Robotics groups at universities study machines that move by changing the shape of a soft body. They need a small deformation-driven rolling robot: a soft wheel that rolls because its own outline changes, not because a motor turns it on an axle. It is used on level laboratory floors and in lecture demonstrations, in dry rooms at 10 to 30 °C.

Researchers write their own gaits, so each group must be able to change how the shape follows the roll. They reprogram it several times a day and repair it themselves between runs. People hand it round and stop it by hand, so a drive that jams at full effort must not break anything. It runs straight and need not steer.

The maker is a prototype workshop with machining, sheet and wire work, moulding of small silicone parts, several kinds of 3D printing, welding and electronics assembly. It buys from hobby, fastener and electronics distributors.

| Item | Target or limit |
|---|---|
| Yearly volume | 5 |
| Size in any shape it takes | at most 200 mm high or long, 80 mm wide |
| Mass, ready to roll | at most 150 g |
| Speed on a level floor | at least 100 mm/s |
| Starting | from rest at any roll angle, forwards and backwards, without a push |
| Running time per charge | at least 10 minutes |
| Connection while rolling | none |
| Programming | the group's serial cable: six 0.64 mm square pins at 2.54 mm pitch, reached without opening the robot |
| Charging | the group's chargers, with XT30 plugs |
| Jammed drive | nothing breaks |
| Repair | any drive changed with hand tools, without cutting a permanent joint |

## Design

**What makes a soft wheel roll**

An oval that leans forward tips under its own weight. If the shape is renewed as it tips, it keeps rolling. At 100 mm/s a wheel of 83 mm radius turns at 100 / 83 = 1.2 rad/s, so the shape must change about twice in five seconds.

Starting is harder. Wherever something pulls on the shell there is a short flat. When the robot rests on one, a symmetrical oval gives no push. The weight must therefore also move ahead of the shell's centre.

**Lines to a hanging core**

I consider shape memory wire in the shell. The gait below needs 21 mm of stroke. At 4% strain that is 21 / 0.04 = 525 mm of wire per actuator, a whole circumference, and it must cool within about a second. That loses.

Instead, a core hangs inside a soft band on four lines at right angles. Hauling in one opposite pair and paying out the other makes the oval. The core goes round with the band, so no lead crosses between them and there is no slip ring.

Two winches, one for each opposite pair, would save two servos, about 18 g. They could not move the core off centre, so the robot would stay on a flat. Four independent winches can, and they leave the gait open to the researcher.

The core weighs about 84 g of the 125 g total. Held 7 mm ahead, it brings the whole weight 7 × 84 / 125 = 4.7 mm forward. The flat is 6 mm long, so the weight must pass 3 mm. A lead of 4 mm would give 2.7 mm and fail.

**A band soft enough to pull, stiff enough to stand**

The band is polypropylene, 1 mm thick and 70 mm wide, heat-set round at about 167 mm across. With a modulus of 1,300 MPa, pulling a free ring 10 mm out of round takes 10 × 1,300 × 5.83 / (0.149 × 83³) = 0.9 N. Holding all four anchors taut and carrying the core add to that. I allow 4 N a line, to be measured.

Stiffness goes with the cube of thickness. At 2 mm the 3 N or so that bends the band becomes 24 N, all that a stalled winch gives. At 0.5 mm the core's weight alone would flatten a free ring by about 74 mm, against 9 mm at 1 mm.

Flattening a flank from 83 to 190 mm radius strains the surface by 0.5 × (1/83 − 1/190) = 0.34%.

The strip is laser-cut, rolled hot and closed by a welded lap under one anchor. Its inner end steps inward, so the tread has no step. A polypropylene doubler gives the other three anchors the same thickness.

**Winches: stroke, pull and speed**

The gait hauls a line in by up to 11.7 mm from mid-travel and pays out up to 9.2 mm, 20.9 mm in all. A 270° micro servo with a 12 mm drum and 0.5 mm line moves 6.25 × 4.71 = 29.4 mm. An 8 mm drum would give 20.0 mm and a 180° servo 19.6 mm, so both fall short. The remainder is trim for knots and for the band's set.

| Each winch | Needed | Available |
|---|---|---|
| Torque | 4 N × 6.25 mm = 0.025 N·m | 0.05 steady, 0.15 stalled |
| Line speed at 100 mm/s | 1.2 rad/s × 17 mm/rad = 20 mm/s | 54 mm/s |

The servo's own gears and output bush serve as reducer and bearing. The middle of the groove lies only 2.2 mm from the servo's collar, which keeps the bending on the bush small. The spool is a nylon cap on the servo's horn, under the horn's screw.

A slack line must not jump its groove. A wall stands 0.35 mm from the spool's flanges, less than the line's thickness. A turned acetal eyelet guides the line from near the spool to the rim.

**Surviving a stalled winch**

A stalled winch pulls 0.15 / 0.00625 = 24 N. The polyethylene braid holds 300 N. At the shell, each line ends on a clip of 1 mm spring wire, hooked over a 1.2 mm wire bail that spans the band between two M2 screws. Bending in the clip is 24 × 2.7 / 0.098 = 660 MPa. In the bail it is about 470 MPa, provided that the band keeps the two screws apart. They are drawn together with 12 × 29 / 7.2 = 48 N. Whether the band buckles under that has still to be worked out; if it does, a strut must be added between them. Stainless spring wire of these sizes takes well over 1,000 MPa.

**Two halves round one plane**

All four lines must pull in the middle plane. With all servos on one side, 37 g would sit about 17 mm off that plane and tilt the core. So two servos stand on each side, shafts inward.

Each side is a printed PA12 frame with two winches, two eyelets and a circuit board. Two spigots let the halves meet in one way only. Four M2×25 screws pass through the rear plate and both frames into inserts in the face plate.

At five a year no mould pays. Powder-printed nylon allows the undercuts of hooks and keeper walls. The band and doublers are laser-cut, the wires bent and the eyelets turned.

**Power, sensing and loose leads**

Four stalled servos take 2.8 A at 5 V. From a cell at 3.3 V, with 90% conversion, that is 14 / (0.9 × 3.3) = 4.7 A. The 250 mAh cell is rated 25 C, or 6.25 A. The rear board carries fuse, switch, low-voltage cut-off and step-up converter. The front board carries the controller and roll sensor, so that line lengths follow the measured roll. Its six pins point out at the rim.

The cell sits on hook-and-loop tape. It unplugs at an XT30 pair and is charged outside. Three hooks on the frames hold one servo's lead and the link cable clear of the lines.

The cell draws the core's weight 3 mm to one side. The lines are trimmed so that this weight, not the core's axis, lies at the centre of the round band.

**Assembly and repair**

Each half is finished on the bench: eyelets, servos, lines and spools, board, plugs. Face plate, front half and rear half are stacked, the link cable is plugged in, and the rear plate and tie screws close the core. Then the cell goes on. Last, the lines are tied slack to the shell's clips, hauled in and trimmed.

To change a servo, unplug the cell, unhook the clips, pull the link plug and take out four screws. The halves part with their spools in the open; spool, board and servo then come off by their own screws. The rear board hangs on the battery socket's leads, so that socket's cable tie may have to be cut and renewed.

**Check against the brief**

| Target | Verdict |
|---|---|
| 5 a year | met; no part needs a mould |
| 200 × 80 mm | met: under 180 high, 146 long and 70 wide in a deep oval; 163 + 29.4 = 192 mm with one pair paid out to its stops |
| 150 g | met by estimate, 125 g |
| 100 mm/s | line speed suffices; rolling to be tested |
| Start at any angle, both ways | to be tested; on a flat the margin is 1.7 mm × 1.23 N = 2.1 N·mm |
| 10 minutes | to be tested; the cell's 0.93 Wh allows 5.5 W for 10 minutes |
| No connection | met: cell, controller and roll sensor ride in the core |
| Serial pins | met: six of 0.64 mm at 2.54 mm, reached from the band's open side |
| XT30 charging | met, with the cell taken off |
| Jammed drive | not met if the jam lasts, as the stalled servo burns out; otherwise to be tested; line and clip hold by calculation, and the bail if its screws do not draw together, but servo gears, spool, frame and band are unproven |
| Repair | met; at most a cable tie is cut and renewed |
| Runs straight | to be tested; the lines pull in the middle plane, but the cell sits 16 mm off it |
| Dry rooms, 10 to 30 °C | to be tested; polypropylene stiffens in the cold, so the pull on the lines must be measured at 10 °C too |

A jammed servo turns 0.7 × 5 = 3.5 W into heat and burns out if left so. Before release, the boards must be changed to cut off any servo that stays stalled, whatever gait is loaded. The fuse does not help, as it must let all four servos stall at once, and a servo's three wires report neither its current nor its position. The boards must therefore measure each servo's current and switch its supply without relying on the gait's program. That circuit has still to be worked out, with the current and the time at which it cuts. A servo also draws its stall current for a moment at each start, and how long it survives a stall has to be tried. The model still has the boards without this cut-off.

Some weak spots stay open. Lines trimmed too taut pull the band square, and it then sticks on a flat, so they are trimmed to hold it only about 2 mm inside its free radius. The bare tread's grip on smooth floors is to be tested. At each stop the winches pay out 2 mm so the band rests round. If power is cut in mid-roll, that does not happen and the band may take a set. A gait can also haul all four lines fully in. Neighbouring anchors then stand 94 mm apart on 130 mm of band, whose elastic curve bends backwards beside them to about 50 mm radius. That strains it by 0.5 × (1/83 + 1/50) = 1.6%, and polypropylene yields at about 8%, but a band held there for long may stay square. Before release, the set left in both cases must be measured. If it outgrows the 14.7 − 11.7 = 3 mm of trim, the band's material or thickness must change.

design.py (build123d, millimetres) builds the pieces and their assembly, and ends with product, the parts list, where each made piece names the folder of its shop programs. Its other words: bodies: what moves as one, the first standing still; joins: how the copies of a body hold; joints: a tree, each at 0 in the pose drawn; flexible: thin and springy; couples: gears, screws, belts and cables; rocks: how it rocks; cables: drawn only; order: each copy with the way it comes from, and how far; show: about six seconds of the product at work; slack: loose by nature, but captive; flexes: a piece that bends as the hinge; in_place: wound, tied or threaded where it sits; yearly: how many are made in a year; spec: the ratings, loads, sizes and flows of such a product; drives: what moves each axis. Part 1 of 2:

FILE: design.py
"""Deformation-driven rolling robot: a winch core that hangs on four lines inside a soft band."""
import functools
import math

from build123d import *


# ---------------------------------------------------------------- pose
LEAN = 4
CORE_OFF = (2.3, -5.1)

# ---------------------------------------------------------------- shell
# One strip, closed by a welded lap under anchor 3. It is heat-set round on a drum; the lines pull it oval.
SHELL_W = 70
SHELL_T = 1
SEAT = 6  # flat under each anchor, and length of the lap
FLANK_R, FLANK_A = 190, 8  # outer radius and angle of the slack curve beside a hauled anchor
LAND = 1.2  # flat between two rolled curves
SHOULDER_R = 68
SHOULDER_A = 90 - FLANK_A
FLANK_SIN, FLANK_COS = math.sin(math.radians(FLANK_A)), math.cos(math.radians(FLANK_A))
SHORT_R = SEAT / 2 + SHOULDER_R * FLANK_COS + LAND * FLANK_SIN + FLANK_R * (1 - FLANK_COS)
LONG_R = SEAT / 2 + FLANK_R * FLANK_SIN + LAND * FLANK_COS + SHOULDER_R * (1 - FLANK_SIN)
LAPPED, LAP_GAP = 3, 0.02  # the anchor whose screws pass through both ends of the strip
JOGGLE_R, JOGGLE_A, JOGGLE_BACK = 1.5, 30, 3.5  # the inner end steps in, so that the tread has no step

# ---------------------------------------------------------------- anchors, links and lines
ANCHOR_Y = SHELL_W / 2 - 6
ANCHOR_HOLE = 2.2
ANCHOR_HEAD = 3.5  # JCIS 10-70 type 3 countersunk head, flush with the tread
ANCHOR_SCREW_L = 6
DOUBLER_L, DOUBLER_T = SHELL_W - 4, SHELL_T  # strip under the bail of each anchor that has no lap
M2_WASHER = (2.2, 5, 0.3)  # ISO 7089: bore, outside, thickness
M2_NUT = (4, 1.6)  # ISO 4032: across flats, height
BAIL_D, LINK_D = 1.2, 1  # spring wires; both bear the 24 N of a stalled winch
BAIL_EYE_R, BAIL_TAIL, BAIL_FOOT = 1.7, 2.4, 3
BAIL_BEND_R, BAIL_A = 2, 12  # the vee that leads the link to the middle plane
NOTCH_A, NOTCH_SIDE = 60, 0.6  # the notch that keeps it there: 2.5 deep, and far steeper than dry wire's 24 degrees of friction
BAIL_HALF = math.sqrt(ANCHOR_Y**2 - BAIL_EYE_R**2)
NOTCH_SIN, NOTCH_COS = math.sin(math.radians(NOTCH_A)), math.cos(math.radians(NOTCH_A))
BAIL_SLANT = (BAIL_HALF - BAIL_FOOT - 2 * BAIL_BEND_R * NOTCH_SIN - NOTCH_SIDE * NOTCH_COS) / math.cos(math.radians(BAIL_A))
BAIL_RISE = BAIL_SLANT * math.sin(math.radians(BAIL_A)) + 2 * BAIL_BEND_R * (1 - NOTCH_COS) + NOTCH_SIDE * NOTCH_SIN
BAIL_RUNS = [(BAIL_FOOT, BAIL_A), (BAIL_SLANT, NOTCH_A - BAIL_A), (NOTCH_SIDE, -2 * NOTCH_A), (NOTCH_SIDE, NOTCH_A - BAIL_A), (BAIL_SLANT, BAIL_A)]  # straight, then bend
BAIL_Z = SHELL_T + DOUBLER_T + M2_WASHER[2] + BAIL_D / 2
LINK_L = 17  # between the wire's centres at the two ends
LINK_RADII = (2.7, 2.15, 1.6)  # three half turns, one inside the other
LINK_LEGS = (9.5, LINK_L - LINK_RADII[0] - LINK_RADII[1], 9.5, 6)
LINE_D = 0.5  # pre-stretched polyethylene braid, 300 N

# ---------------------------------------------------------------- servo, 9 g micro size
SERVO_L, SERVO_W = 22.8, 12.2
SERVO_EARS, SERVO_EAR_T, SERVO_PITCH, SERVO_HOLE = 32.3, 2.5, 27.8, 2
SERVO_UP, SERVO_DOWN = 6.8, 15.9  # top and bottom of the case from the ears' underside
SERVO_AXIS = 6.1  # output from the nearer end
SERVO_COLLAR_D, SERVO_COLLAR_H, SERVO_COVER_D = 11.6, 4, 5.6
SPLINE_D, SPLINE_TEETH, SPLINE_H, SPLINE_L = 4.8, 21, 3, 2.6
SPLINE_GAP = (0.24, 0.3)  # depth and width between the teeth
SERVO_LEAD_D, SERVO_LEAD_Z = 1.1, 4 - SERVO_DOWN
SERVO_TURN, SERVO_STALL = 270, 0.15  # degrees, N m
SERVO_MID = SERVO_AXIS - SERVO_L / 2
SERVO_HOLES = [(SERVO_MID + side * SERVO_PITCH / 2, 0) for side in (-1, 1)]
SPLINE_TOP = SERVO_UP + SERVO_COLLAR_H + SPLINE_H
HORN_D, HORN_SOCKET, HORN_FLOOR = 7.2, 2.5, 1.2  # hub of the double horn that comes with the servo
HORN_ARM, HORN_R = (4.2, 1.5), 4.9  # width and thickness of its arms, which are cropped to this radius

# ---------------------------------------------------------------- winches
# In the core, x points to the battery, y up and z to the face plate; the lines lie in z = 0.
WIRES = {1: 90, 2: 0, 3: 270, 4: 180}  # direction of each line
FRONT, REAR = 1, -1
SIDE = {1: FRONT, 2: REAR, 3: FRONT, 4: REAR}  # where its servo stands
DRUM_D, SPOOL_D, SPOOL_W, GROOVE_W = 12, 15, 3.6, 1.2
HORN_PLAY, CAP_T, SPOOL_HOLE, SPOOL_SCREW_L = 0.2, 1, 2.2, 6  # the spool is a cap on the horn, and the horn's screw holds both
LINE_HOLE_D, LINE_HOLE_A, KNOT_ROOM = 0.9, 90, 2.4  # a stopper knot holds the line's end above this hole
WRAP_LEFT = 20  # degrees of line on the drum when all is paid out; it never makes a whole turn
PITCH_R = (DRUM_D + LINE_D) / 2
SPOOL_AT = (10, PITCH_R)  # along and beside its line
EAR_Z = SPLINE_TOP - SPLINE_L + SPOOL_W / 2
HORN_TOP = SPLINE_TOP + HORN_FLOOR - EAR_Z  # from the plane of the lines
EYELET_BORE, EYELET_NECK, EYELET_D, EYELET_FLANGE, EYELET_MOUTH = 1, 3, 5, 1.1, 1.8
EYELET_L, EYELET_GRIP = 8.5, 0.08  # its neck guides the line as far as the spool's rim

# ---------------------------------------------------------------- frames
# Each half is a whole unit of two winches, two eyelets and a board. The four tie screws alone hold the halves together.
DECK_R, DECK_T = 26, 2.2
DECK_Z = EAR_Z - SERVO_EAR_T
WINDOW_PLAY = 0.5
PAD_D, PAD_Z, EAR_PILOT = 5.2, 6, 6.5
PILOT_D = 1.6  # for thread-forming screws of 2 mm
# A wall round each spool keeps a slack line in its groove: the gap is less than the line. The eyelet and the next keeper close its mouth.
KEEPER_GAP, KEEPER_T, KEEPER_ARC = 0.35, 1, (-26, 232)
PILLAR_X, PILLAR_T, PILLAR_W = 23.6, 3, 11
PILLAR_PAST = 3.5  # a pillar reaches this far past the plane of the lines, and there meets the other half's boss
TIE_AT, TIE_HOLE, TIE_L = (21.2, 7.5), 2.4, 25  # four screws through plates and frames
BOSS_D = 6.4
SPIGOT_D, SPIGOT_H, SPIGOT_PLAY = 4.2, 1.5, 0.45
LEG_SUNK, LEG_PLAY, LEG_RIM, LEAD_IN = 1, 0.6, 1, 0.3  # the plates' legs stand in seats in the deck
POST_D, POST_X, POST_PILOT = 5, 11, 9
TAPPING_L = 8

# Two hooks on the rim hold the leads clear of the lines: (from, to, slot from, slot to), degrees
HOOK_R, HOOK_T, HOOK_SLOT_R, HOOK_SLOT_W = 31.5, 4, 26.5, 2.8
LEAD_HOOK = (107, 140, 128, 146)
LINK_HOOK = (36, 61, 47, 67)
STUB_A, STUB_R, STUB_W, STUB_H = 252, 34, 4, 5.5  # the battery receptacle is tied to it
STUB_Z = STUB_H / 2 - DECK_Z
STRAP_W, STRAP_T, STRAP_R, STRAP_PLAY = 2.5, 1, 32, 0.4  # the tie bears on the stub at STRAP_R

# ---------------------------------------------------------------- plates
PLATE_R = 26.5
PLATE_TIP = (8.6, -31)
FLAT_X, FLAT_LOW, FLAT_HIGH = 24.5, -22, 17.6
PLATE_Z = SHELL_W / 2
PLATE_T, PLATE_EDGE_R = 1.6, 0.8
SKIRT_T, SKIRT_H = 1.2, 2.4
SEAT_Z = DECK_Z + 0.5  # far edge of the battery seat
SEAT_RETURN = 16  # the seat's wall runs on round its corner to this x
LEAD_EYE_AT, LEAD_EYE, LEAD_SLIT = (-18.8, 13.8), (5, 3.6), 1.8  # the cell's leads slip into this eye through a slit
INSERT_D, INSERT_L, INSERT_HOLE_L = 3, 4, 6  # the hole's size; the insert's knurl stands 0.2 a side beyond it and is melted in
HEAD_BORE, HEAD_Z = 4.3, 12  # wells for the tie screws in the rear plate

# ---------------------------------------------------------------- battery
CELL_T, CELL_L, CELL_TAB, CELL_LOW = 7, 30, (2.6, 5), -19
CELL_W, CELL_Z = 20, 16  # a crushed band brings the anchor's screws past the pouch, not onto it
TAPE_T, TAPE_L, TAPE_AT = 2, 24, (-2, CELL_L / 2)  # each half of the hook-and-loop pad; its middle across and along the cell
TAPE_W, TAPE_CORNER = 13, 1
PLUG_W, PLUG_T, PLUG_PITCH, PLUG_KEY = 10.2, 5.2, 5, 1.4  # XT30U pair, keyed by two cut corners at its minus pole
PLUG_Z, PLUG_L, PLUG_IN, PLUG_GRIP, PLUG_WALL = -15, 10.5, 5.5, 4, 0.6
POWER_LEAD_D = 1.5  # 0.25 mm2 in silicone

# ---------------------------------------------------------------- boards
BOARD_R, BOARD_T, BOARD_FLAT, BOARD_HOLE = 24.7, 1, 22.3, 2.2
BOARD_Z = EAR_Z + SERVO_DOWN + 0.6
NOTCH_D = BOSS_D + 0.8
PH_PITCH, PH_HOLE, PH_END, PH_H = 2, 0.75, 1.95, 4.8  # JST PH, side entry
PH_BACK, PH_MOUTH, PH_IN, PH_PLUG_END = 1.35, 6.25, 4.5, 8.25  # from the row of pins, but PH_IN from the mouth
# Sockets on the inner faces, with their mouths at the rim: (ways, x, y, angle), seen from outside
CONTROL_SOCKETS = {"J2": (3, -16.4, 1.2, 270), "J3": (3, -2.6, -17.8, 0)}
CONVERTER_SOCKETS = {"J2": (3, -1.2, 16.4, 180), "J3": (3, 1.2, -16.4, 0), "J4": (5, -17.8, -3.6, 270)}
LINK_PADS, LINK_WAYS, LINK_HOLE = (13.9, 10, 270), 5, 0.8  # the link cable is soldered into the control board
BATTERY_PADS, PADS_PITCH, PADS_HOLE = (15.2, -15.2, 225), 4.2, 0.85
SWITCH_AT = (20.4, 2.6, 90)
SWITCH_BODY, SWITCH_LEVER, SWITCH_TRAVEL = (8.6, 4.5, 4.4), (2, 4, 1.5), 2
SWITCH_HOLES = [(-4.1, 1.5), (-2, 0.9), (0, 0.9), (2, 0.9), (4.1, 1.5)]

# Programming header: six pins of 0.64 at 2.54 pitch, in the order of an FTDI cable
HEADER_A, HEADER_R = 75, 24.4
HEADER_N, HEADER_PITCH, HEADER_PIN, HEADER_HOLE = 6, 2.54, 0.64, 1
HEADER_BACK, HEADER_OUT, HEADER_TAIL, HEADER_GRIP = 1.5, 6, 3, 0.04
HEADER_TAB = (HEADER_R + HEADER_BACK + 0.3, 17)

UP = (Align.CENTER, Align.CENTER, Align.MIN)
DOWN = (Align.CENTER, Align.CENTER, Align.MAX)
BEHIND = (Align.CENTER, Align.MIN, Align.CENTER)


def polar(radius, angle, z=0):
    return Vector(radius * math.cos(math.radians(angle)), radius * math.sin(math.radians(angle)), z)


def spot(x, y, angle):
    return Pos(x, y) * Rot(0, 0, angle)


def row(count, pitch):
    return [(k - (count - 1) / 2) * pitch for k in range(count)]


def ties(z=0):
    return [Rot(0, 0, 90 * k) * Pos(*TIE_AT, z) for k in range(4)]


def own_lines(side):
    return [n for n in WIRES if SIDE[n] == side]


def parting(n):
    """Where the two frames meet, on the tie screw beside a line."""
    return Rot(0, 0, WIRES[n]) * Pos(*TIE_AT, -SIDE[n] * PILLAR_PAST)


def posts(side):
    return [polar(POST_X, WIRES[n] + 90) for n in own_lines(side)]


def outward(side, z):
    """A plane z from the middle of the core on one side, looking away from the middle."""
    return Location((0, 0, side * z), (0, 0 if side == FRONT else 180, 0))


# ================================================================ shell
def band_runs():
    """The middle of the strip, from its outer end round to its inner one: (radius, angle), or (None, length) for a flat."""
    shoulder, flank, land, seat = (SHOULDER_R - SHELL_T / 2, SHOULDER_A), (FLANK_R - SHELL_T / 2, FLANK_A), (None, LAND), (None, SEAT)
    half = [seat, shoulder, land, flank, seat, flank, land, shoulder]
    back, up = math.radians(JOGGLE_BACK), math.radians(JOGGLE_A)
    rise = shoulder[0] * (1 - math.cos(back)) - LAND * math.sin(back) + JOGGLE_R * (1 + math.cos(back) - 2 * math.cos(up))
    slant = (SHELL_T + LAP_GAP - rise) / math.sin(up)
    lap = SEAT + (shoulder[0] - JOGGLE_R) * math.sin(back) - LAND * math.cos(back) - 2 * JOGGLE_R * math.sin(up) - slant * math.cos(up)
    return [*half, *half[:-1], (shoulder[0], SHOULDER_A - JOGGLE_BACK), land, (JOGGLE_R, JOGGLE_BACK + JOGGLE_A), (None, slant), (JOGGLE_R, -JOGGLE_A), (None, lap)]


def tread(n):
    """The tread at an anchor: z inward, y along the axis."""
    return Rot(0, 0, WIRES[n]) * Plane((LONG_R if n % 2 else SHORT_R, 0, 0), (0, -1, 0), (-1, 0, 0)).location


def anchor_holes():
    return [tread(n) * Pos(0, y) for n in WIRES for y in (-ANCHOR_Y, ANCHOR_Y)]


def make_shell_band():
    with BuildPart() as band:
        with BuildSketch():
            with BuildLine():
                starts, ends = [], []
                for inset in (-SHELL_T / 2, SHELL_T / 2):
                    here, heading = Vector(-SEAT / 2, SHELL_T / 2 + inset - LONG_R), Vector(1, 0)
                    starts.append(here)
                    for radius, size in band_runs():
                        edge = JernArc(here, heading, radius - inset * math.copysign(1, size), size) if radius else Line(here, here + heading * size)
                        here, heading = edge @ 1, edge % 1
                    ends.append(here)
                Line(*starts)
                Line(*ends)
            make_face()
        extrude(amount=SHELL_W / 2, both=True)
        with Locations(*[hole * Rot(180, 0, 0) for hole in anchor_holes()]):
            CounterSinkHole(ANCHOR_HOLE / 2, ANCHOR_HEAD / 2, 3 * SHELL_T, 90)
    return band.part


def make_anchor_doubler():
    with BuildPart() as doubler:
        Box(SEAT, DOUBLER_L, DOUBLER_T, align=UP)
        with Locations(*[(0, side * ANCHOR_Y) for side in (-1, 1)]):
            Hole(ANCHOR_HOLE / 2)
    return doubler.part


def wire_form(path, diameter):
    with BuildPart() as part:
        with BuildSketch(Plane(path @ 0, z_dir=path % 0)):
            Circle(diameter / 2)
        sweep(path=path)
    return part.part


def make_anchor_bail():
    """A shallow vee along x, with a notch in its middle and an eye at each end for the anchor screws."""
    with BuildLine() as path:
        tail = Line((BAIL_TAIL - BAIL_HALF, 2 * BAIL_EYE_R), (-BAIL_HALF, 2 * BAIL_EYE_R))
        edge = JernArc(tail @ 1, tail % 1, BAIL_EYE_R, 180)
        for length, angle in BAIL_RUNS:
            edge = Line(edge @ 1, edge @ 1 + (edge % 1) * length)
            chord = (edge % 1).rotate(Axis.Y, -angle / 2) * 2 * BAIL_BEND_R * math.sin(math.radians(abs(angle) / 2))
            edge = TangentArc(edge @ 1, edge @ 1 + chord, tangent=edge % 1)
        edge = Line(edge @ 1, (BAIL_HALF, 0))
        edge = JernArc(edge @ 1, edge % 1, BAIL_EYE_R, -180)
        Line(edge @ 1, edge @ 1 + (edge % 1) * BAIL_TAIL)
    return wire_form(path.wire(), BAIL_D)


LINK_START = (LINK_RADII[0] + LINK_LEGS[0], LINK_RADII[0])
LINK_KNOT = Vector(LINK_L, LINK_RADII[1] - LINK_RADII[0])


def make_end_link():
    """A wire clip. It hangs on the bail at the origin, and the line is tied to its far end."""
    with BuildLine() as path:
        edge = Line(LINK_START, (LINK_RADII[0], LINK_RADII[0]))
        for radius, length in zip(LINK_RADII, LINK_LEGS[1:]):
            edge = JernArc(edge @ 1, edge % 1, radius, 180)
            edge = Line(edge @ 1, edge @ 1 + (edge % 1) * length)
    return wire_form(path.wire(), LINK_D)


# ================================================================ winches
def servo_place(n):
    turned = Rot(0, 0, WIRES[n]) * Pos(*SPOOL_AT, SIDE[n] * EAR_Z) * Rot(0, 0, 90)
    return turned * Rot(180, 0, 0) if SIDE[n] == FRONT else turned


def make_servo_case():
    with BuildPart() as case:
        with Locations((SERVO_MID, 0, -SERVO_DOWN)):
            Box(SERVO_L, SERVO_W, SERVO_UP + SERVO_DOWN, align=UP)
        fillet(case.edges().filter_by(Axis.Z), 0.6)
        with BuildSketch(Plane.XY.offset(3.6), Plane.XY.offset(-10.2)):  # seams of lid and floor
            with Locations((SERVO_MID, 0)):
                Rectangle(SERVO_L + 1, SERVO_W + 1)
                Rectangle(SERVO_L - 0.5, SERVO_W - 0.5, mode=Mode.SUBTRACT)
        extrude(amount=0.25, mode=Mode.SUBTRACT)
        with BuildSketch():
            with Locations((SERVO_MID, 0)):
                RectangleRounded(SERVO_EARS, SERVO_W, 1)
            with Locations(*SERVO_HOLES):
                Circle(SERVO_HOLE / 2, mode=Mode.SUBTRACT)
        extrude(amount=SERVO_EAR_T)
        with BuildSketch(Plane.XY.offset(SERVO_UP)):
            Circle(SERVO_COLLAR_D / 2)
            with Locations((-6.6, 0)):
                Circle(SERVO_COVER_D / 2)
        extrude(amount=SERVO_COLLAR_H)
        with Locations((0, 0, SERVO_UP + SERVO_COLLAR_H)):
            Hole(SPLINE_D / 2 + 0.05, 2)
        with Locations((SERVO_AXIS, 0, SERVO_LEAD_Z)):
            Box(3, 3 * SERVO_LEAD_D + 0.6, SERVO_LEAD_D + 0.6, mode=Mode.SUBTRACT)
    return case.part


def make_servo_output():
    with BuildPart() as output:
        with Locations((0, 0, SPLINE_TOP)):
            Cylinder(SPLINE_D / 2, SPLINE_H + 2, align=DOWN)
            with PolarLocations(SPLINE_D / 2, SPLINE_TEETH):
                Box(2 * SPLINE_GAP[0], SPLINE_GAP[1], SPLINE_L, align=DOWN, mode=Mode.SUBTRACT)
            Hole(1, SPLINE_H + 1)
    return output.part


def horn_arms(play=0.0):
    with BuildSketch(mode=Mode.PRIVATE) as arms:
        Circle(HORN_R + play / 2)
        Rectangle(SPOOL_D, HORN_ARM[0] + play, mode=Mode.INTERSECT)
    return arms.sketch


def make_servo_horn():
    arms = horn_arms()
    with BuildPart() as horn:
        with Locations((0, 0, SPLINE_TOP + HORN_FLOOR)):
            Cylinder(HORN_D / 2, HORN_SOCKET + HORN_FLOOR, align=DOWN)
            Hole(SPOOL_HOLE / 2)
        with BuildSketch(Plane.XY.offset(SPLINE_TOP + HORN_FLOOR)):
            add(arms)
            Circle(SPOOL_HOLE / 2, mode=Mode.SUBTRACT)
        extrude(amount=-HORN_ARM[1])
        with BuildSketch(Plane.XY.offset(SPLINE_TOP)):
            Circle(SPLINE_D / 2)
            with PolarLocations(SPLINE_D / 2, SPLINE_TEETH):
                Rectangle(2 * SPLINE_GAP[0], SPLINE_GAP[1], mode=Mode.SUBTRACT)
        extrude(amount=-HORN_SOCKET, mode=Mode.SUBTRACT)
    return horn.part


def make_spool():
    """The groove lies in z = 0. The horn enters from below, and its arms drive the spool."""
    arms, mouth = horn_arms(HORN_PLAY), Plane.XY.offset(-SPOOL_W / 2)
    with BuildPart() as spool:
        with BuildSketch(Plane.XZ):
            Rectangle(SPOOL_D / 2, SPOOL_W, align=(Align.MIN, Align.CENTER))
            with Locations((DRUM_D / 2, 0)):
                Rectangle(SPOOL_D, GROOVE_W, align=(Align.MIN, Align.CENTER), mode=Mode.SUBTRACT)
            Rectangle(DRUM_D / 2, HORN_TOP + CAP_T, align=(Align.MIN, Align.MIN))
        revolve(axis=Axis.Z)
        with BuildSketch(mouth):
            Circle((HORN_D + HORN_PLAY) / 2)
            add(arms)
        extrude(amount=SPOOL_W / 2 + HORN_TOP, mode=Mode.SUBTRACT)
        chamfer(spool.faces().sort_by(Axis.Z)[0].inner_wires()[0].edges(), LEAD_IN)
        Hole(SPOOL_HOLE / 2)
        with Locations(polar(PITCH_R, LINE_HOLE_A, SPOOL_W / 2)):  # the line comes up here from the groove
            Cylinder(LINE_HOLE_D / 2, SPOOL_W / 2, align=DOWN, mode=Mode.SUBTRACT)
            Cylinder(KNOT_ROOM / 2, SPOOL_W, align=UP, mode=Mode.SUBTRACT)
    return spool.part


def make_eyelet():
    """Its flange stands on z = 0."""
    with BuildPart() as eyelet:
        Cylinder((EYELET_NECK + EYELET_GRIP) / 2, EYELET_L, align=DOWN)
        chamfer(eyelet.edges().sort_by(Axis.Z)[0], LEAD_IN)
        Cylinder(EYELET_D / 2, EYELET_FLANGE, align=UP)
        with Locations(outward(FRONT, EYELET_FLANGE), outward(REAR, EYELET_L)):
            CounterSinkHole(EYELET_BORE / 2, EYELET_MOUTH / 2, EYELET_L, 90)
    return eyelet.part


# ================================================================ frames and plates
def hook_outline(start, end):
    with BuildSketch(mode=Mode.PRIVATE) as hook:
        with BuildLine():
            rim = CenterArc((0, 0), HOOK_R, start, end - start)
            Polyline(rim @ 1, (0, 0), rim @ 0)
        make_face()
        fillet(hook.vertices().sort_by_distance((0, 0, 0))[1:], 0.6)
    return hook.sketch


def eyelet_seat(n):
    """The outer face of a pillar, looking out along the line."""
    return Rot(0, 0, WIRES[n]) * Pos(PILLAR_X + PILLAR_T / 2, 0) * Rot(0, 90, 0)


def frame(side, hooks):
    """One half of the winch frame: a deck for two servos, with a keeper round each spool and a pillar for each eyelet."""
    deck = Plane.XY.offset(side * DECK_Z)
    lines = [Rot(0, 0, WIRES[n]) for n in own_lines(side)]
    servos = [servo_place(n) for n in own_lines(side)]
    ears = [tuple((servo * Pos(hole)).position)[:2] for servo in servos for hole in SERVO_HOLES]
    outlines = [hook_outline(*hook[:2]) for hook in hooks]
    keeper = Edge.make_circle((SPOOL_D + KEEPER_T) / 2 + KEEPER_GAP, start_angle=KEEPER_ARC[0], end_angle=KEEPER_ARC[1])
    with BuildPart() as part:
        with BuildSketch(deck):
            Circle(DECK_R)
            with Locations(*ties()):
                Circle((BOSS_D + LEG_PLAY) / 2 + LEG_RIM)
        extrude(amount=-side * DECK_T)
        with BuildSketch(deck):
            for outline in outlines:
                add(outline)
            Circle(DECK_R - 3, mode=Mode.SUBTRACT)
        extrude(amount=-side * HOOK_T)
        with BuildSketch(deck):
            for _, _, start, end in hooks:
                SlotArc(Edge.make_circle(HOOK_SLOT_R, start_angle=start, end_angle=end), HOOK_SLOT_W)
        extrude(amount=-side * HOOK_T, mode=Mode.SUBTRACT)
        with BuildSketch(deck):  # pads for the servos' screws
            with Locations(*ears):
                Circle(PAD_D / 2)
        extrude(amount=-side * (DECK_Z - PAD_Z))
        with BuildSketch(deck):  # keepers
            with Locations(*[line * Pos(SPOOL_AT) for line in lines]):
                SlotArc(keeper, KEEPER_T)
        extrude(amount=-side * (DECK_Z + SPOOL_W / 2))
        with BuildSketch(deck):  # bosses for the tie screws
            with Locations(*ties()):
                Circle(BOSS_D / 2)
        extrude(amount=-side * (DECK_Z - PILLAR_PAST))
        with BuildSketch(deck):  # pillars, each with an eyelet's seat and a long boss
            with Locations(*[line * Pos(PILLAR_X, 0) for line in lines]):
                Rectangle(PILLAR_T, PILLAR_W)
            with Locations(*[line * Pos(TIE_AT) for line in lines]):
                Circle(BOSS_D / 2)
        extrude(amount=-side * (DECK_Z + PILLAR_PAST))
        with BuildSketch(deck):
            with Locations(*posts(side)):
                Circle(POST_D / 2)
        extrude(amount=side * (BOARD_Z - DECK_Z))
        with Locations(*[servo * Pos(SERVO_MID, 0) for servo in servos]):
            Box(SERVO_L + WINDOW_PLAY, SERVO_W + WINDOW_PLAY, SERVO_UP + WINDOW_PLAY, align=UP, mode=Mode.SUBTRACT)
        with Locations(*[Pos(ear) * outward(side, DECK_Z) for ear in ears]):
            Hole(PILOT_D / 2, EAR_PILOT)
        with Locations(*[Pos(post) * outward(side, BOARD_Z) for post in posts(side)]):
            Hole(PILOT_D / 2, POST_PILOT)
        with Locations(*[eyelet_seat(n) for n in own_lines(side)]):
            Hole(EYELET_NECK / 2, PILLAR_T)
        for n in (1, 2):  # two neighbouring spigots: the halves meet in one way only
            with Locations(parting(n)):
                if side == FRONT:
                    Cylinder(SPIGOT_D / 2, SPIGOT_H, align=DOWN)
                else:
                    CounterSinkHole((SPIGOT_D + SPIGOT_PLAY) / 2, (SPIGOT_D + SPIGOT_PLAY) / 2 + 0.1, SPIGOT_H + LEAD_IN, 90)
            if side == FRONT:
                chamfer(part.edges(Select.LAST).sort_by(Axis.Z)[0], LEAD_IN)
        with Locations(*[tie * outward(side, DECK_Z) for tie in ties()]):  # seats for the plate's legs
            CounterBoreHole(TIE_HOLE / 2, (BOSS_D + LEG_PLAY) / 2, LEG_SUNK, 2 * DECK_Z)
    return part.part


def make_front_frame():
    return frame(FRONT, (LEAD_HOOK, LINK_HOOK))


def make_rear_frame():
    half = frame(REAR, (LINK_HOOK,))
    with BuildPart() as part:
        add(half)
        with Locations(Pos(0, 0, STUB_Z) * Rot(0, 0, STUB_A)):
            with Locations((STUB_R, 0)):
                Box(STUB_R - DECK_R + 2, STUB_W, STUB_H, align=(Align.MAX, Align.CENTER, Align.CENTER))
            with Locations((STRAP_R - (STRAP_T + STRAP_PLAY) / 2, 0)):
                Box(STRAP_T + STRAP_PLAY, STUB_W, STRAP_W + STRAP_PLAY, mode=Mode.SUBTRACT)
    return part.part


@functools.cache
def plate_outline():
    """Round on one side, with a tangent to the point and a slant up to the battery's flat."""
    tip = Vector(PLATE_TIP)
    tangent = polar(PLATE_R, math.degrees(math.atan2(tip.Y, tip.X) - math.acos(PLATE_R / tip.length)))
    shoulder = (math.sqrt(PLATE_R**2 - FLAT_HIGH**2), FLAT_HIGH)
    with BuildSketch(mode=Mode.PRIVATE) as outline:
        with BuildLine():
            ThreePointArc(shoulder, (-PLATE_R, 0), tangent)
            Polyline(tangent, tip, (FLAT_X, FLAT_LOW), (FLAT_X, FLAT_HIGH), shoulder)
        make_face()
        fillet(outline.vertices().sort_by_distance((FLAT_X, FLAT_HIGH, 0))[0], 1.8)
    return outline.sketch


def plate(side):
    """An end plate with a low skirt, on four legs that stand on the frame."""
    outline = plate_outline()
    inner = Plane.XY.offset(side * (PLATE_Z - PLATE_T))
    with BuildPart() as part:
        with BuildSketch(inner):
            add(outline)
        extrude(amount=side * PLATE_T)
        fillet(part.edges().group_by(Axis.Z)[-1 if side == FRONT else 0], PLATE_EDGE_R)
        with BuildSketch(inner):
            add(outline)
            offset(amount=-SKIRT_T, mode=Mode.SUBTRACT)
        extrude(amount=-side * SKIRT_H)
        with Locations(*[tie * outward(side, DECK_Z - LEG_SUNK) for tie in ties()]):
            Cylinder(BOSS_D / 2, PLATE_Z - PLATE_T - DECK_Z + LEG_SUNK, align=UP)
        chamfer(part.edges().group_by(Axis.Z)[0 if side == FRONT else -1], LEAD_IN)
    return part.part


def make_face_plate():
    blank, outline = plate(FRONT), plate_outline()
    with BuildPart() as part:
        add(blank)
        with BuildSketch(Plane.XY.offset(SEAT_Z)):  # the battery's seat
            add(outline)
            offset(amount=-PLATE_T, mode=Mode.SUBTRACT)
            with Locations((FLAT_X - PLATE_T, 0), (SEAT_RETURN, -2 * PLATE_R)):
                Rectangle(2 * PLATE_R, 2 * PLATE_R, align=(Align.MAX, Align.MIN), mode=Mode.SUBTRACT)
        extrude(amount=PLATE_Z - PLATE_T - SEAT_Z)
        with Locations((FLAT_X, *LEAD_EYE_AT)):
            Box(2 * PLATE_T, *LEAD_EYE, mode=Mode.SUBTRACT)
            Box(2 * PLATE_T, LEAD_SLIT, LEAD_EYE[1], align=DOWN, mode=Mode.SUBTRACT)
        with Locations(Rot(0, 0, HEADER_A) * Pos(HEADER_R + 1, 0, PLATE_Z - PLATE_T)):  # room for the header's solder joints
            Box(6, HEADER_TAB[1], SKIRT_H, align=DOWN, mode=Mode.SUBTRACT)
        with Locations(*ties(DECK_Z - LEG_SUNK)):
            Cylinder(INSERT_D / 2, INSERT_HOLE_L, align=UP, mode=Mode.SUBTRACT)
    return part.part


def make_rear_plate():
    blank = plate(REAR)
    with BuildPart() as part:
        add(blank)
        with Locations(*[tie * outward(REAR, PLATE_Z) for tie in ties()]):
            CounterBoreHole(TIE_HOLE / 2, HEAD_BORE / 2, PLATE_Z - HEAD_Z, PLATE_Z)
    return part.part


# ================================================================ electrics
HEADER_AT = Rot(0, 0, HEADER_A) * Pos(HEADER_R, 0) * Rot(0, 0, 90)
UNDER = Rot(0, 180, 0)  # from a board's outer face to its inner one


def on_board(side, places):
    """Places in the core, as the board on that side has them."""
    return [(outward(side, 0).inverse() * Pos(place)).position for place in places]


@functools.cache
def board_outline(side):
    notches = on_board(side, [tie.position for tie in ties()])
    with BuildSketch(mode=Mode.PRIVATE) as outline:
        Circle(BOARD_R)
        if side == FRONT:
            Rectangle(*HEADER_TAB, rotation=HEADER_A, align=(Align.MIN, Align.CENTER))
            fillet(outline.vertices().sort_by_distance((0, 0, 0))[:2], 1)
        with Locations((side * BOARD_FLAT, 0)):
            Rectangle(BOARD_R, 2 * BOARD_R, align=(Align.MIN if side == FRONT else Align.MAX, Align.CENTER), mode=Mode.SUBTRACT)
        for notch in notches:
            with Locations(Pos(notch + notch.normalized() * NOTCH_D / 2) * Rot(0, 0, math.degrees(math.atan2(notch.Y, notch.X)))):
                SlotCenterToCenter(NOTCH_D, NOTCH_D, mode=Mode.SUBTRACT)
    return outline.sketch


def board(side, sockets, holes):
    outline = board_outline(side)
    holes = holes + [(spot(*at) * Pos(x, 0), PH_HOLE) for ways, *at in sockets.values() for x in row(ways, PH_PITCH)]
    with BuildPart() as part:
        extrude(outline, amount=BOARD_T, dir=(0, 0, 1))
        with Locations(*on_board(side, posts(side))):
            Hole(BOARD_HOLE / 2)
        for place, diameter in holes:
            with Locations(place):
                Hole(diameter / 2)
    return part.part


def make_control_board():
    link = [(spot(*LINK_PADS) * Pos(x, 0), LINK_HOLE) for x in row(LINK_WAYS, PH_PITCH)]
    return board(FRONT, CONTROL_SOCKETS, link + [(HEADER_AT * Pos(x, 0), HEADER_HOLE) for x in row(HEADER_N, HEADER_PITCH)])


def make_converter_board():
    switch = [(spot(*SWITCH_AT) * Pos(x, 0), hole) for x, hole in SWITCH_HOLES]
    return board(REAR, CONVERTER_SOCKETS, switch + [(spot(*BATTERY_PADS) * Pos(x, 0), PADS_HOLE) for x in row(2, PADS_PITCH)])


def make_header_pins():
    """Right-angle pins: down through the board at z = 0, and out toward -y."""
    with BuildPart() as pins:
        with Locations(*[(x, 0, HEADER_PITCH / 2) for x in row(HEADER_N, HEADER_PITCH)]):
            Box(HEADER_PIN, HEADER_PIN, HEADER_TAIL + HEADER_PITCH / 2, align=DOWN)
            with Locations((0, HEADER_PIN / 2)):
                Box(HEADER_PIN, HEADER_PIN / 2 + HEADER_BACK + HEADER_PITCH + HEADER_OUT, HEADER_PIN, align=(Align.CENTER, Align.MAX, Align.CENTER))
    return pins.part


def make_header_bar():
    with BuildPart() as bar:
        with Locations((0, -HEADER_BACK - HEADER_PITCH / 2, HEADER_PITCH / 2)):
            Box(HEADER_N * HEADER_PITCH, HEADER_PITCH, HEADER_PITCH)
            with GridLocations(HEADER_PITCH, 0, HEADER_N, 1):
                Box(HEADER_PIN - HEADER_GRIP, HEADER_PITCH, HEADER_PIN - HEADER_GRIP, mode=Mode.SUBTRACT)
    return bar.part


def ph_socket(ways):
    """On a board at z = 0; its mouth looks to -y."""
    length = (ways - 1) * PH_PITCH + 2 * PH_END
    with BuildPart() as socket:
        with Locations((0, -PH_MOUTH, PH_H / 2)):
            Box(length, PH_MOUTH + PH_BACK, PH_H, align=BEHIND)
            Box(length - 1, PH_IN, PH_H - 1.2, align=BEHIND, mode=Mode.SUBTRACT)
            with Locations((0, 0, PH_H / 2)):  # keyway
                Box(length - 5, PH_IN - 1, 2, align=BEHIND, mode=Mode.SUBTRACT)
        with Locations(*[(x, 0) for x in row(ways, PH_PITCH)]):
            Box(0.5, 0.5, 3.4, align=DOWN)
    return socket.part


def ph_plug(ways):
    length = (ways - 1) * PH_PITCH + 2 * PH_END
    with BuildPart() as plug:
        with Locations((0, -PH_MOUTH, PH_H / 2)):
            Box(length - 1, PH_IN, PH_H - 1.2, align=BEHIND)
        with Locations((0, -PH_MOUTH, PH_H - 0.6)):  # key
            Box(length - 5.2, PH_IN - 1.2, 0.8, align=BEHIND)
        with Locations((0, -PH_PLUG_END, PH_H / 2)):
            Box(length, PH_PLUG_END - PH_MOUTH, PH_H - 0.3, align=BEHIND)
            with Locations(*[Location((x, 0, 0), (90, 0, 0)) for x in row(ways, PH_PITCH)]):
                Hole(0.7, 3)
    return plug.part


def make_servo_socket():
    return ph_socket(3)


def make_servo_plug():
    return ph_plug(3)


def make_link_socket():
    return ph_socket(LINK_WAYS)


def make_link_plug():
    return ph_plug(LINK_WAYS)


def make_switch_body():
    """Right-angle slide switch on a board at z = 0; its lever points to -y."""
    length, depth, height = SWITCH_BODY
    with BuildPart() as body:
        Box(length, depth, height, align=UP)
        with Locations((0, -depth / 2, height / 2)):
            Box(SWITCH_LEVER[0] + SWITCH_TRAVEL, 2, SWITCH_LEVER[2] + 0.2, mode=Mode.SUBTRACT)
        for x, hole in SWITCH_HOLES:
            with Locations((x, 0)):
                Box(0.4, hole - 0.3, 3, align=DOWN)
    return body.part


def make_switch_lever():
    width, reach, height = SWITCH_LEVER
    with BuildPart() as lever:
        with Locations((-SWITCH_TRAVEL / 2, 0.95 - SWITCH_BODY[1] / 2, SWITCH_BODY[2] / 2)):
            Box(width, reach + 0.95, height, align=(Align.CENTER, Align.MAX, Align.CENTER))
    return lever.part


def make_cell():
    """A foil pouch on z = 0, its protection board under the tab at +y."""
    with BuildPart() as cell:
        Box(CELL_W, CELL_L, CELL_T, align=(Align.CENTER, Align.MIN, Align.MIN))
        fillet(cell.edges(), 1.8)
        with BuildSketch(Plane.YZ):
            with Locations((CELL_L, CELL_T / 2)):
                SlotOverall(2 * CELL_TAB[1], CELL_TAB[0])
        extrude(amount=CELL_W / 2 - 2, both=True)
    return cell.part


def tape():
    with BuildPart() as pad:
        with BuildSketch():
            RectangleRounded(TAPE_W, TAPE_L, TAPE_CORNER)
        extrude(amount=TAPE_T)
    return pad.part


def make_battery_pad():
    """The hook half, on the face plate."""
    return tape()


def make_cell_loop_tape():
    return tape()


def plug_outline(wall=0.0):
    with BuildSketch(mode=Mode.PRIVATE) as outline:
        Rectangle(PLUG_W - 2 * wall, PLUG_T - 2 * wall)
        chamfer(outline.vertices().group_by(Axis.X)[-1], PLUG_KEY - wall / 2)
    return outline.sketch


def make_battery_receptacle():
    body, nose = plug_outline(), plug_outline(PLUG_WALL)
    with BuildPart() as housing:
        extrude(body, amount=PLUG_L)
        with BuildSketch(Plane.XY.offset(PLUG_L)):
            add(nose)
        extrude(amount=-PLUG_IN, mode=Mode.SUBTRACT)
        with Locations(*[(x, 0) for x in row(2, PLUG_PITCH)]):
            Hole(1, 3)
    return housing.part


def make_battery_plug():
    body, nose = plug_outline(), plug_outline(PLUG_WALL)
    with BuildPart() as housing:
        with BuildSketch(Plane.XY.offset(PLUG_L)):
            add(body)
        extrude(amount=PLUG_GRIP)
        with BuildSketch(Plane.XY.offset(PLUG_L)):
            add(nose)
        extrude(amount=-PLUG_IN)
        with Locations(*[(x, 0, PLUG_L + PLUG_GRIP) for x in row(2, PLUG_PITCH)]):
            Hole(1, 3)
    return housing.part


def make_cable_tie():
    """Drawn closed through the frame's stub and round the receptacle."""
    length = STUB_R + PLUG_W - STRAP_R
    with BuildPart() as tie:
        with BuildSketch():
            with Locations((STRAP_R + length / 2, 0)):
                RectangleRounded(length + 2 * STRAP_T, PLUG_T + 2 * STRAP_T, PLUG_KEY + STRAP_T)
                RectangleRounded(length, PLUG_T, PLUG_KEY, mode=Mode.SUBTRACT)
        extrude(amount=STRAP_W / 2, both=True)
        with BuildSketch():
            with Locations((STRAP_R + 4, PLUG_T / 2)):
                RectangleRounded(4, 3.4, 0.8, align=(Align.CENTER, Align.MIN))
        extrude(amount=2.2, both=True)
    return tie.part


# ================================================================ standard fasteners
def pan_screw(diameter, length, head, height, point=0.0):
    with BuildPart() as screw:
        Cylinder(head / 2, height, align=UP)
        fillet(screw.edges().sort_by(Axis.Z)[-1], height / 2)
        Cylinder(diameter / 2, length - point, align=DOWN)
        if point:
            with Locations((0, 0, -length)):
                Cone(0.2, diameter / 2, point, align=UP)
        with Locations((0, 0, height), Location((0, 0, height), (0, 0, 90))):
            Box(head / 2, head / 8, height / 2, align=DOWN, mode=Mode.SUBTRACT)
    return screw.part


def make_tapping_screw():
    return pan_screw(2, TAPPING_L, 3.8, 1.66, 1.6)


def make_spool_screw():
    return pan_screw(2, SPOOL_SCREW_L, 4, 1.6)


def make_anchor_screw():
    with BuildPart() as screw:
        Cone(1, ANCHOR_HEAD / 2, ANCHOR_HEAD / 2 - 1, align=DOWN)
        Cylinder(1, ANCHOR_SCREW_L, align=DOWN)
        with Locations((0, 0, 0), Rot(0, 0, 90)):
            Box(1.8, 0.4, 0.6, align=DOWN, mode=Mode.SUBTRACT)
    return screw.part


def make_tie_screw():
    with BuildPart() as screw:
        Cylinder(1.9, 2, align=UP)
        Cylinder(1, TIE_L, align=DOWN)
        with BuildSketch(Plane.XY.offset(2)):
            RegularPolygon(0.75, 6, major_radius=False)
        extrude(amount=-1.1, mode=Mode.SUBTRACT)
    return screw.part


def make_nut():
    with BuildPart() as nut:
        with BuildSketch():
            RegularPolygon(M2_NUT[0] / 2, 6, major_radius=False)
        extrude(amount=M2_NUT[1])
        Hole(1)
    return nut.part


def make_washer():
    bore, outside, thickness = M2_WASHER
    with BuildPart() as washer:
        Cylinder(outside / 2, thickness, align=UP)
        Hole(bore / 2)
    return washer.part


def make_insert():
    with BuildPart() as insert:
        Cylinder(INSERT_D / 2, INSERT_L, align=DOWN)
        Hole(1)
    return insert.part


# ================================================================ places
HEIGHT = SHOULDER_R + (LONG_R - SHOULDER_R) * math.cos(math.radians(LEAN)) + SEAT / 2 * math.sin(math.radians(LEAN))
SHELL = Pos(0, 0, HEIGHT) * Rot(0, LEAN, 0) * Rot(90, 0, 0)
CORE = SHELL * Pos(*CORE_OFF)
DOUBLED = [n for n in WIRES if n != LAPPED]

# The lines are tied so that, with all winches at mid-travel, the band is round and the core's weight lies on its axis.
CORE_WEIGHT = (3, -1)  # the core's centre of mass from its own axis; the cell draws it to one side
ROUND_R = 81.5  # of the tread at the anchors, a little less than in the free band: tauter lines would pull it square
FEED = math.radians(PITCH_R)  # line paid out per degree of a winch
MIDDLE = {n: ROUND_R + polar(1, WIRES[n]).dot(Vector(CORE_WEIGHT)) for n in WIRES}  # from the core's axis to the tread
PAID_OUT = {n: (polar(1, WIRES[n]).dot(tread(n).position - Vector(CORE_OFF)) - MIDDLE[n]) / FEED for n in WIRES}
WRAP = {n: WRAP_LEFT + SERVO_TURN / 2 - PAID_OUT[n] for n in WIRES}  # degrees of line on each spool


def station(n):
    return SHELL * tread(n)


def anchor_screws(z):
    return [SHELL * hole * Pos(0, 0, z) for hole in anchor_holes()]


def eyelet_place(n):
    return CORE * eyelet_seat(n)


def link_place(n):
    """Hooked in the bail's notch and pointing along its line."""
    notch = (station(n) * Pos(0, 0, BAIL_Z + BAIL_RISE)).position
    way = ((eyelet_place(n) * Pos(0, 0, EYELET_FLANGE)).position - notch).normalized()
    return Plane(notch - way * ((BAIL_D + LINK_D) / 2 + 0.01), way, (0, -1, 0)).location


def output_place(n):
    """Turned so that the spool's line hole lies at the end of the winding."""
    return CORE * servo_place(n) * Rot(0, 0, SIDE[n] * (180 + WRAP[n]) - LINE_HOLE_A)


def spool_place(n):
    return output_place(n) * Pos(0, 0, EAR_Z)

BOARDS = {side: CORE * outward(side, BOARD_Z) for side in (FRONT, REAR)}
SOCKETS = {(side, ref): BOARDS[side] * spot(*at) * UNDER for side, sockets in ((FRONT, CONTROL_SOCKETS), (REAR, CONVERTER_SOCKETS)) for ref, (_, *at) in sockets.items()}
SERVO_SOCKETS = {1: SOCKETS[FRONT, "J2"], 2: SOCKETS[REAR, "J2"], 3: SOCKETS[FRONT, "J3"], 4: SOCKETS[REAR, "J3"]}
LINK_SOCKET = SOCKETS[REAR, "J4"]
HEADER = BOARDS[FRONT] * HEADER_AT * UNDER
SWITCH = BOARDS[REAR] * spot(*SWITCH_AT) * UNDER
BATTERY = CORE * Plane((FLAT_X, CELL_LOW, CELL_Z), (0, 0, -1), (1, 0, 0)).location
STUB = CORE * Rot(0, 0, STUB_A)
PLUG = STUB * Pos(STUB_R + PLUG_W / 2, 0, PLUG_Z)

if __name__ == "__main__":
    doubler, bail, link = make_anchor_doubler(), make_anchor_bail(), make_end_link()
    case, output, horn, spool, eyelet = make_servo_case(), make_servo_output(), make_servo_horn(), make_spool(), make_eyelet()
    anchor_screw, nut, washer, tapping_screw = make_anchor_screw(), make_nut(), make_washer(), make_tapping_screw()
    spool_screw, tie_screw, insert = make_spool_screw(), make_tie_screw(), make_insert()
    servo_socket, servo_plug = make_servo_socket(), make_servo_plug()
    assembly = Compound(children=[
        SHELL * make_shell_band(),  # Shell band-1
        *[station(n) * Pos(0, 0, SHELL_T) * doubler for n in DOUBLED],  # Anchor doubler
        *[place * Rot(180, 0, 0) * anchor_screw for place in anchor_screws(0)],  # Anchor screw
        *[place * washer for z in (SHELL_T + DOUBLER_T, BAIL_Z + BAIL_D / 2) for place in anchor_screws(z)],  # Anchor washer
        *[place * nut for place in anchor_screws(BAIL_Z + BAIL_D / 2 + M2_WASHER[2])],  # Anchor nut
        *[station(n) * Pos(0, 0, BAIL_Z) * Rot(0, 0, 90 + math.degrees(math.atan2(BAIL_EYE_R, BAIL_HALF))) * bail for n in WIRES],  # Anchor bail
        *[link_place(n) * link for n in WIRES],  # End link
        CORE * make_front_frame(),  # Front frame-1
        CORE * make_rear_frame(),  # Rear frame-1
        *[CORE * servo_place(n) * case for n in WIRES],  # Servo case
        *[output_place(n) * output for n in WIRES],  # Servo output
        *[output_place(n) * horn for n in WIRES],  # Servo horn
        *[CORE * servo_place(n) * Pos(hole) * UNDER * tapping_screw for n in WIRES for hole in SERVO_HOLES],  # Servo screw
        *[spool_place(n) * spool for n in WIRES],  # Spool
        *[spool_place(n) * Pos(0, 0, HORN_TOP + CAP_T) * washer for n in WIRES],  # Spool washer
        *[spool_place(n) * Pos(0, 0, HORN_TOP + CAP_T + M2_WASHER[2]) * spool_screw for n in WIRES],  # Spool screw, thread lock
        *[eyelet_place(n) * eyelet for n in WIRES],  # Eyelet
        BOARDS[FRONT] * make_control_board(),  # Control board-1
        BOARDS[REAR] * make_converter_board(),  # Converter board-1
        *[CORE * Pos(post) * outward(side, BOARD_Z + BOARD_T) * tapping_screw for side in (FRONT, REAR) for post in posts(side)],  # Board screw
        HEADER * make_header_bar(),  # Header bar-1
        HEADER * make_header_pins(),  # Header pins-1
        *[place * servo_socket for place in SERVO_SOCKETS.values()],  # Servo socket
        *[place * servo_plug for place in SERVO_SOCKETS.values()],  # Servo plug
        LINK_SOCKET * make_link_socket(),  # Link socket-1
        LINK_SOCKET * make_link_plug(),  # Link plug-1
        SWITCH * make_switch_body(),  # Switch body-1
        SWITCH * make_switch_lever(),  # Switch lever-1
        CORE * make_face_plate(),  # Face plate-1
        CORE * make_rear_plate(),  # Rear plate-1
        *[CORE * tie * UNDER * insert for tie in ties(DECK_Z - LEG_SUNK)],  # Insert
        *[CORE * tie * UNDER * tie_screw for tie in ties(-HEAD_Z)],  # Tie screw, thread lock
        BATTERY * Pos(*TAPE_AT) * make_battery_pad(),  # Battery pad-1
        BATTERY * Pos(*TAPE_AT, TAPE_T) * make_cell_loop_tape(),  # Cell loop tape-1
        BATTERY * Pos(0, 0, 2 * TAPE_T) * make_cell(),  # Cell-1
        PLUG * make_battery_receptacle(),  # Battery receptacle-1
        PLUG * make_battery_plug(),  # Battery plug-1
        STUB * Pos(0, 0, STUB_Z) * make_cable_tie(),  # Cable tie-1
    ])


# ================================================================ cables
# Supply: cell, 3.7 V, 6.25 A -> battery plug, 15 A -> converter board J1, 6.3 A slow fuse, main MOSFET -> TPS61022 step-up.
# 5 V rail, 3 A: all four servos stalled, at 0.7 A each, take 4.2 A from the cell, and 4.7 A at the 3.3 V where it is cut off.
# The slide switch works the MOSFET, and so cuts all the drives. In series with it, a TPS3808 cuts them under 3.3 V, until the cell is over 3.7 V again.
# 3.3 V rail, 20 mA: AP2112K on the control board, for the ATmega328P and the LSM6DS3 roll sensor.
# The servos' leads are cut short and crimped to keyed plugs. The cell is unplugged, peeled off its hook tape and charged outside the robot.
# Servos 1 and 3: control board J2 and J3. Servos 2 and 4: converter board J2 and J3. Each has its own driver and potentiometer.
# Link cable, J4 to J4: 5 V and ground (1.4 A), the pulses for servos 2 and 4, and the cell's voltage.
def at(place, *point):
    return (place * Pos(*point)).position


def way(place, *direction):
    return (at(place, *direction) - place.position).normalized()


def tangents(points, first=None, last=None):
    ways = [(points[min(k + 1, len(points) - 1)] - points[max(k - 1, 0)]).normalized() for k in range(len(points))]
    return [first or ways[0], *ways[1:-1], last or ways[-1]]


def cable(diameter, finish, points, body="core", first=None, last=None):
    return {"d": diameter, "finish": finish, "through": [[body, point, heading] for point, heading in zip(points, tangents(points, first, last))]}


def drive_line(n):
    """From its stopper knot round the spool, out through the eyelet and up to the end link."""
    spool, knot = spool_place(n), at(link_place(n), LINK_KNOT)
    held = [polar(PITCH_R, LINE_HOLE_A, z) for z in (SPOOL_W / 2 + LINE_D, GROOVE_W / 2)]
    wound = [polar(PITCH_R, LINE_HOLE_A - SIDE[n] * angle) for angle in range(10, round(WRAP[n]) - 10, 30)]
    line = cable(LINE_D, LINE_COLOUR, [at(spool, point) for point in held + wound], f"spool {n}")
    out, free = way(eyelet_place(n), 0, 0, 1), -way(link_place(n), 1, 0, 0)
    line["through"] += [["core", at(CORE * Rot(0, 0, WIRES[n]), SPOOL_AT[0], 0, 0), out], ["core", at(eyelet_place(n), 0, 0, EYELET_FLANGE), free], [f"anchor {n}", knot - free * LINK_D, free]]
    return line


TAILS = {1: [(4, 0, 1), (10, -1, 2), (17, -3, 3), (23, -7, 3)], 2: [(2, 2, -2), (0, 4, -6), (-3, 3, -10)],
         3: [(3, -2, 1), (5, -8, 2), (3, -15, 3), (-5, -18, 4), (-15, -19, 4)], 4: [(2, 2.5, 1), (5, -1, 2), (10, -8, 3)]}


def knot(n):
    """A Palomar knot, which holds in braid, on the link's end, and its loose tail"""
    hitch = [(-0.8 * math.cos(k * math.pi / 2), 0.15 * k - 0.6, 0.8 * math.sin(k * math.pi / 2)) for k in range(2, 11)]
    return cable(LINE_D, LINE_COLOUR, [at(link_place(n), LINK_KNOT + Vector(point)) for point in hitch + TAILS[n]], f"link {n}")


def ribbon(diameter, colours, start, start_pitch, route, end, end_pitch):
    """Wires side by side, from the row along x of one place to that of another; both look along their z."""
    points = [start.position, *[at(CORE, *point) for point in route], end.position]
    first, last = way(start, 0, 0, 1), -way(end, 0, 0, 1)
    headings, across = tangents(points, first, last), [way(start, 1, 0, 0)]
    for heading in headings[1:]:
        across.append((across[-1] - heading * across[-1].dot(heading)).normalized())
    twist = math.degrees(math.atan2(across[-1].cross(way(end, 1, 0, 0)).dot(last), across[-1].dot(way(end, 1, 0, 0))))
    pitches = [start_pitch, *[diameter] * len(route), end_pitch]
    spread = [across[k].rotate(Axis((0, 0, 0), headings[k]), twist * k / (len(points) - 1)) * pitch for k, pitch in enumerate(pitches)]
    return [cable(diameter, colour, [point + step * k for point, step in zip(points, spread)], "core", first, last) for k, colour in zip(row(len(colours), 1), colours)]


LINE_COLOUR = "#4f9aa0 plastic"
PLUG_BACK = Plane((0, 1 - PH_PLUG_END, PH_H / 2), (1, 0, 0), (0, -1, 0)).location  # where the wires leave a plug
REAR_LEAD = [(10.2, 16.6, -24), (10.8, 19.7, -21.4), (9.4, 23.2, -17), (5.3, 27.3, -16.6), (2.1, 29.2, -22), (1.2, 27.7, -25.5)]
SERVO_ROUTES = {1: [(-17.7, 12.7, 24.7), (-20.3, 17, 18.7), (-19.1, 18.3, 9), (-21.5, 16.3, 3.2), (-26.4, 12.5, 3.8), (-27.5, 9.2, 10.8), (-27.7, 4.4, 16.5), (-28.7, 1.4, 22.4), (-27.2, 1.1, 25.7)],
                2: REAR_LEAD,
                3: [(16.7, -10.5, 23.9), (18.8, -14.8, 20.9), (15.7, -21.7, 19.5), (9.7, -26.4, 18.1), (3, -29.6, 19), (-0.4, -30.5, 23.1), (-1.8, -28.7, 26.1)],
                4: [(-x, -y, z) for x, y, z in REAR_LEAD]}


def servo_lead(n):
    start = CORE * servo_place(n) * Plane((SERVO_AXIS - 1.5, 0, SERVO_LEAD_Z), (0, 1, 0), (1, 0, 0)).location
    return ribbon(SERVO_LEAD_D, ("#6b4a2b plastic", "#8a2a1c plastic", "#c9a05a plastic"), start, SERVO_LEAD_D, SERVO_ROUTES[n], SERVO_SOCKETS[n] * PLUG_BACK, PH_PITCH)


LINK_ROUTE = [(13.6, 10.7, 22.3), (16.2, 13.7, 16.6), (16.8, 19.5, 13.2), (16.5, 20.7, 7.7), (16.2, 20.7, -9), (20.7, 17.6, -15.3), (27.7, 10.2, -15.9), (30.7, 1.4, -17.9), (31.5, -2.5, -22.7), (29.3, -3.2, -26.1)]
CELL_ROUTE = [(27.9, 11.5, 10.1), (26.6, 6.6, 8.9), (27.3, -3, 9), (27.5, -13.6, 8.8), (26.2, -18.2, 12.1), (22, -20.2, 14.2), (14.8, -23.6, 13.6), (6.9, -26, 13.9), (-3, -25.5, 14.5)]
CELL_LOOPS = {"#6a0f18 plastic": [(-11, -28, 17), (-18, -32, 18), (-19, -36.5, 13), (-13, -36, 6.5)],
              "black plastic": [(-13, -22, 14), (-21.5, -19.5, 15.5), (-26, -24, 15), (-23.5, -33, 11.5), (-15, -39, 6.5)]}
PIGTAIL = [(-13.5, -34.9, -20.4), (-16, -30.3, -23.2), (-17, -22.4, -21.4), (-15.9, -17.5, -23.8)]


def cell_lead(colour, side):
    """From the cell's tab along its pad and through the seat's eye; it lifts out with the cell."""
    tab = (FLAT_X + 2 * TAPE_T + CELL_T / 2, CELL_LOW + CELL_L + CELL_TAB[1] / 2, CELL_Z - CELL_W / 4 - side * POWER_LEAD_D)
    points = [at(CORE, *point) for point in (tab, *[(x, y, z - side * POWER_LEAD_D) for x, y, z in CELL_ROUTE], *CELL_LOOPS[colour])]
    return cable(POWER_LEAD_D, colour, [*points, at(PLUG, side * PLUG_PITCH, 0, PLUG_L + PLUG_GRIP - 1)], first=way(CORE, -1, 0, 0), last=way(PLUG, 0, 0, -1))


cables = [
    *[drive_line(n) for n in WIRES],
    *[knot(n) for n in WIRES],
    *[wire for n in WIRES for wire in servo_lead(n)],
    *ribbon(1, ("red plastic", "black plastic", "grey plastic", "white plastic", "grey plastic"), BOARDS[FRONT] * spot(*LINK_PADS) * UNDER, PH_PITCH, LINK_ROUTE, LINK_SOCKET * PLUG_BACK, PH_PITCH),
    *[cell_lead(colour, side) for colour, side in zip(CELL_LOOPS, row(2, 1))],
    *ribbon(POWER_LEAD_D, tuple(CELL_LOOPS), PLUG * Pos(0, 0, 1) * Rot(180, 0, 0), PLUG_PITCH, PIGTAIL, BOARDS[REAR] * spot(*BATTERY_PADS) * UNDER, PADS_PITCH),
]

# ================================================================ motion
WINCH_RANGE = {n: [-SERVO_TURN / 2 - PAID_OUT[n], SERVO_TURN / 2 - PAID_OUT[n]] for n in WIRES}
# The lines follow the measured roll. They keep an oval leaning forward, and the core's weight ahead of the band's axis.
# That lead tips it off the flat at an anchor, where the oval gives nothing, so it starts from any rest; mirrored, it rolls back.
# A line that slants, because the core stands to one side of it, is paid out by its extra length and pulls no harder.
# The gait takes 11.7 mm of the 14.7 that a winch can haul from mid-travel, and 9.2 of the 14.7 that it can pay out. The rest is each line's trim,
# set over the serial header: it takes up a knot that is out or beds in, a spool set a tooth wrong (1.9 mm) and the band's set.
# Whenever it stops, all four pay out 2 mm from mid-travel: the band is put away round and unloaded, and takes no oval set.
OVAL, OVAL_LEAN, CORE_LEAD = 5, 20, 7
SPAN = ROUND_R - BAIL_Z - BAIL_RISE - PILLAR_X - PILLAR_T / 2 - EYELET_FLANGE  # from an eyelet to its bail's notch


def gait(n, roll):
    line = math.radians(WIRES[n] - LEAN - roll)
    aside = (polar(CORE_LEAD, LEAN + roll) - Vector(CORE_WEIGHT)).dot(polar(1, WIRES[n] + 90))
    hauled = OVAL * math.cos(2 * (line + math.radians(OVAL_LEAN))) + CORE_LEAD * math.cos(line) - aside**2 / (2 * SPAN)
    return -hauled / FEED - PAID_OUT[n]


FORE, AFT, ANY = way(CORE, 0, 0, 1), way(CORE, 0, 0, -1), 40


def copies(piece, *numbers):
    return [f"{piece}-{k}" for k in numbers]


def pair(piece, n):
    return copies(piece, 2 * n - 1, 2 * n)


def put(names, direction=None, travel=ANY):
    return {"put": names, "from": direction, "travel": travel} if direction else {"put": names}


def spool_set(n):
    return [f"Spool-{n}", f"Spool washer-{n}", f"Spool screw, thread lock-{n}"]


def doubler_of(n):
    return copies("Anchor doubler", DOUBLED.index(n) + 1) if n in DOUBLED else []


def winch_steps(n):
    """The line is knotted into the spool and threaded out through the eyelet while this half lies open."""
    back = FORE * SIDE[n]
    return [put([f"Eyelet-{n}"], way(eyelet_place(n), 0, 0, 1)), put([f"Servo case-{n}", f"Servo output-{n}", f"Servo horn-{n}"], back), put(pair("Servo screw", n), back),
            *[put([copy], -back) for copy in spool_set(n)]]
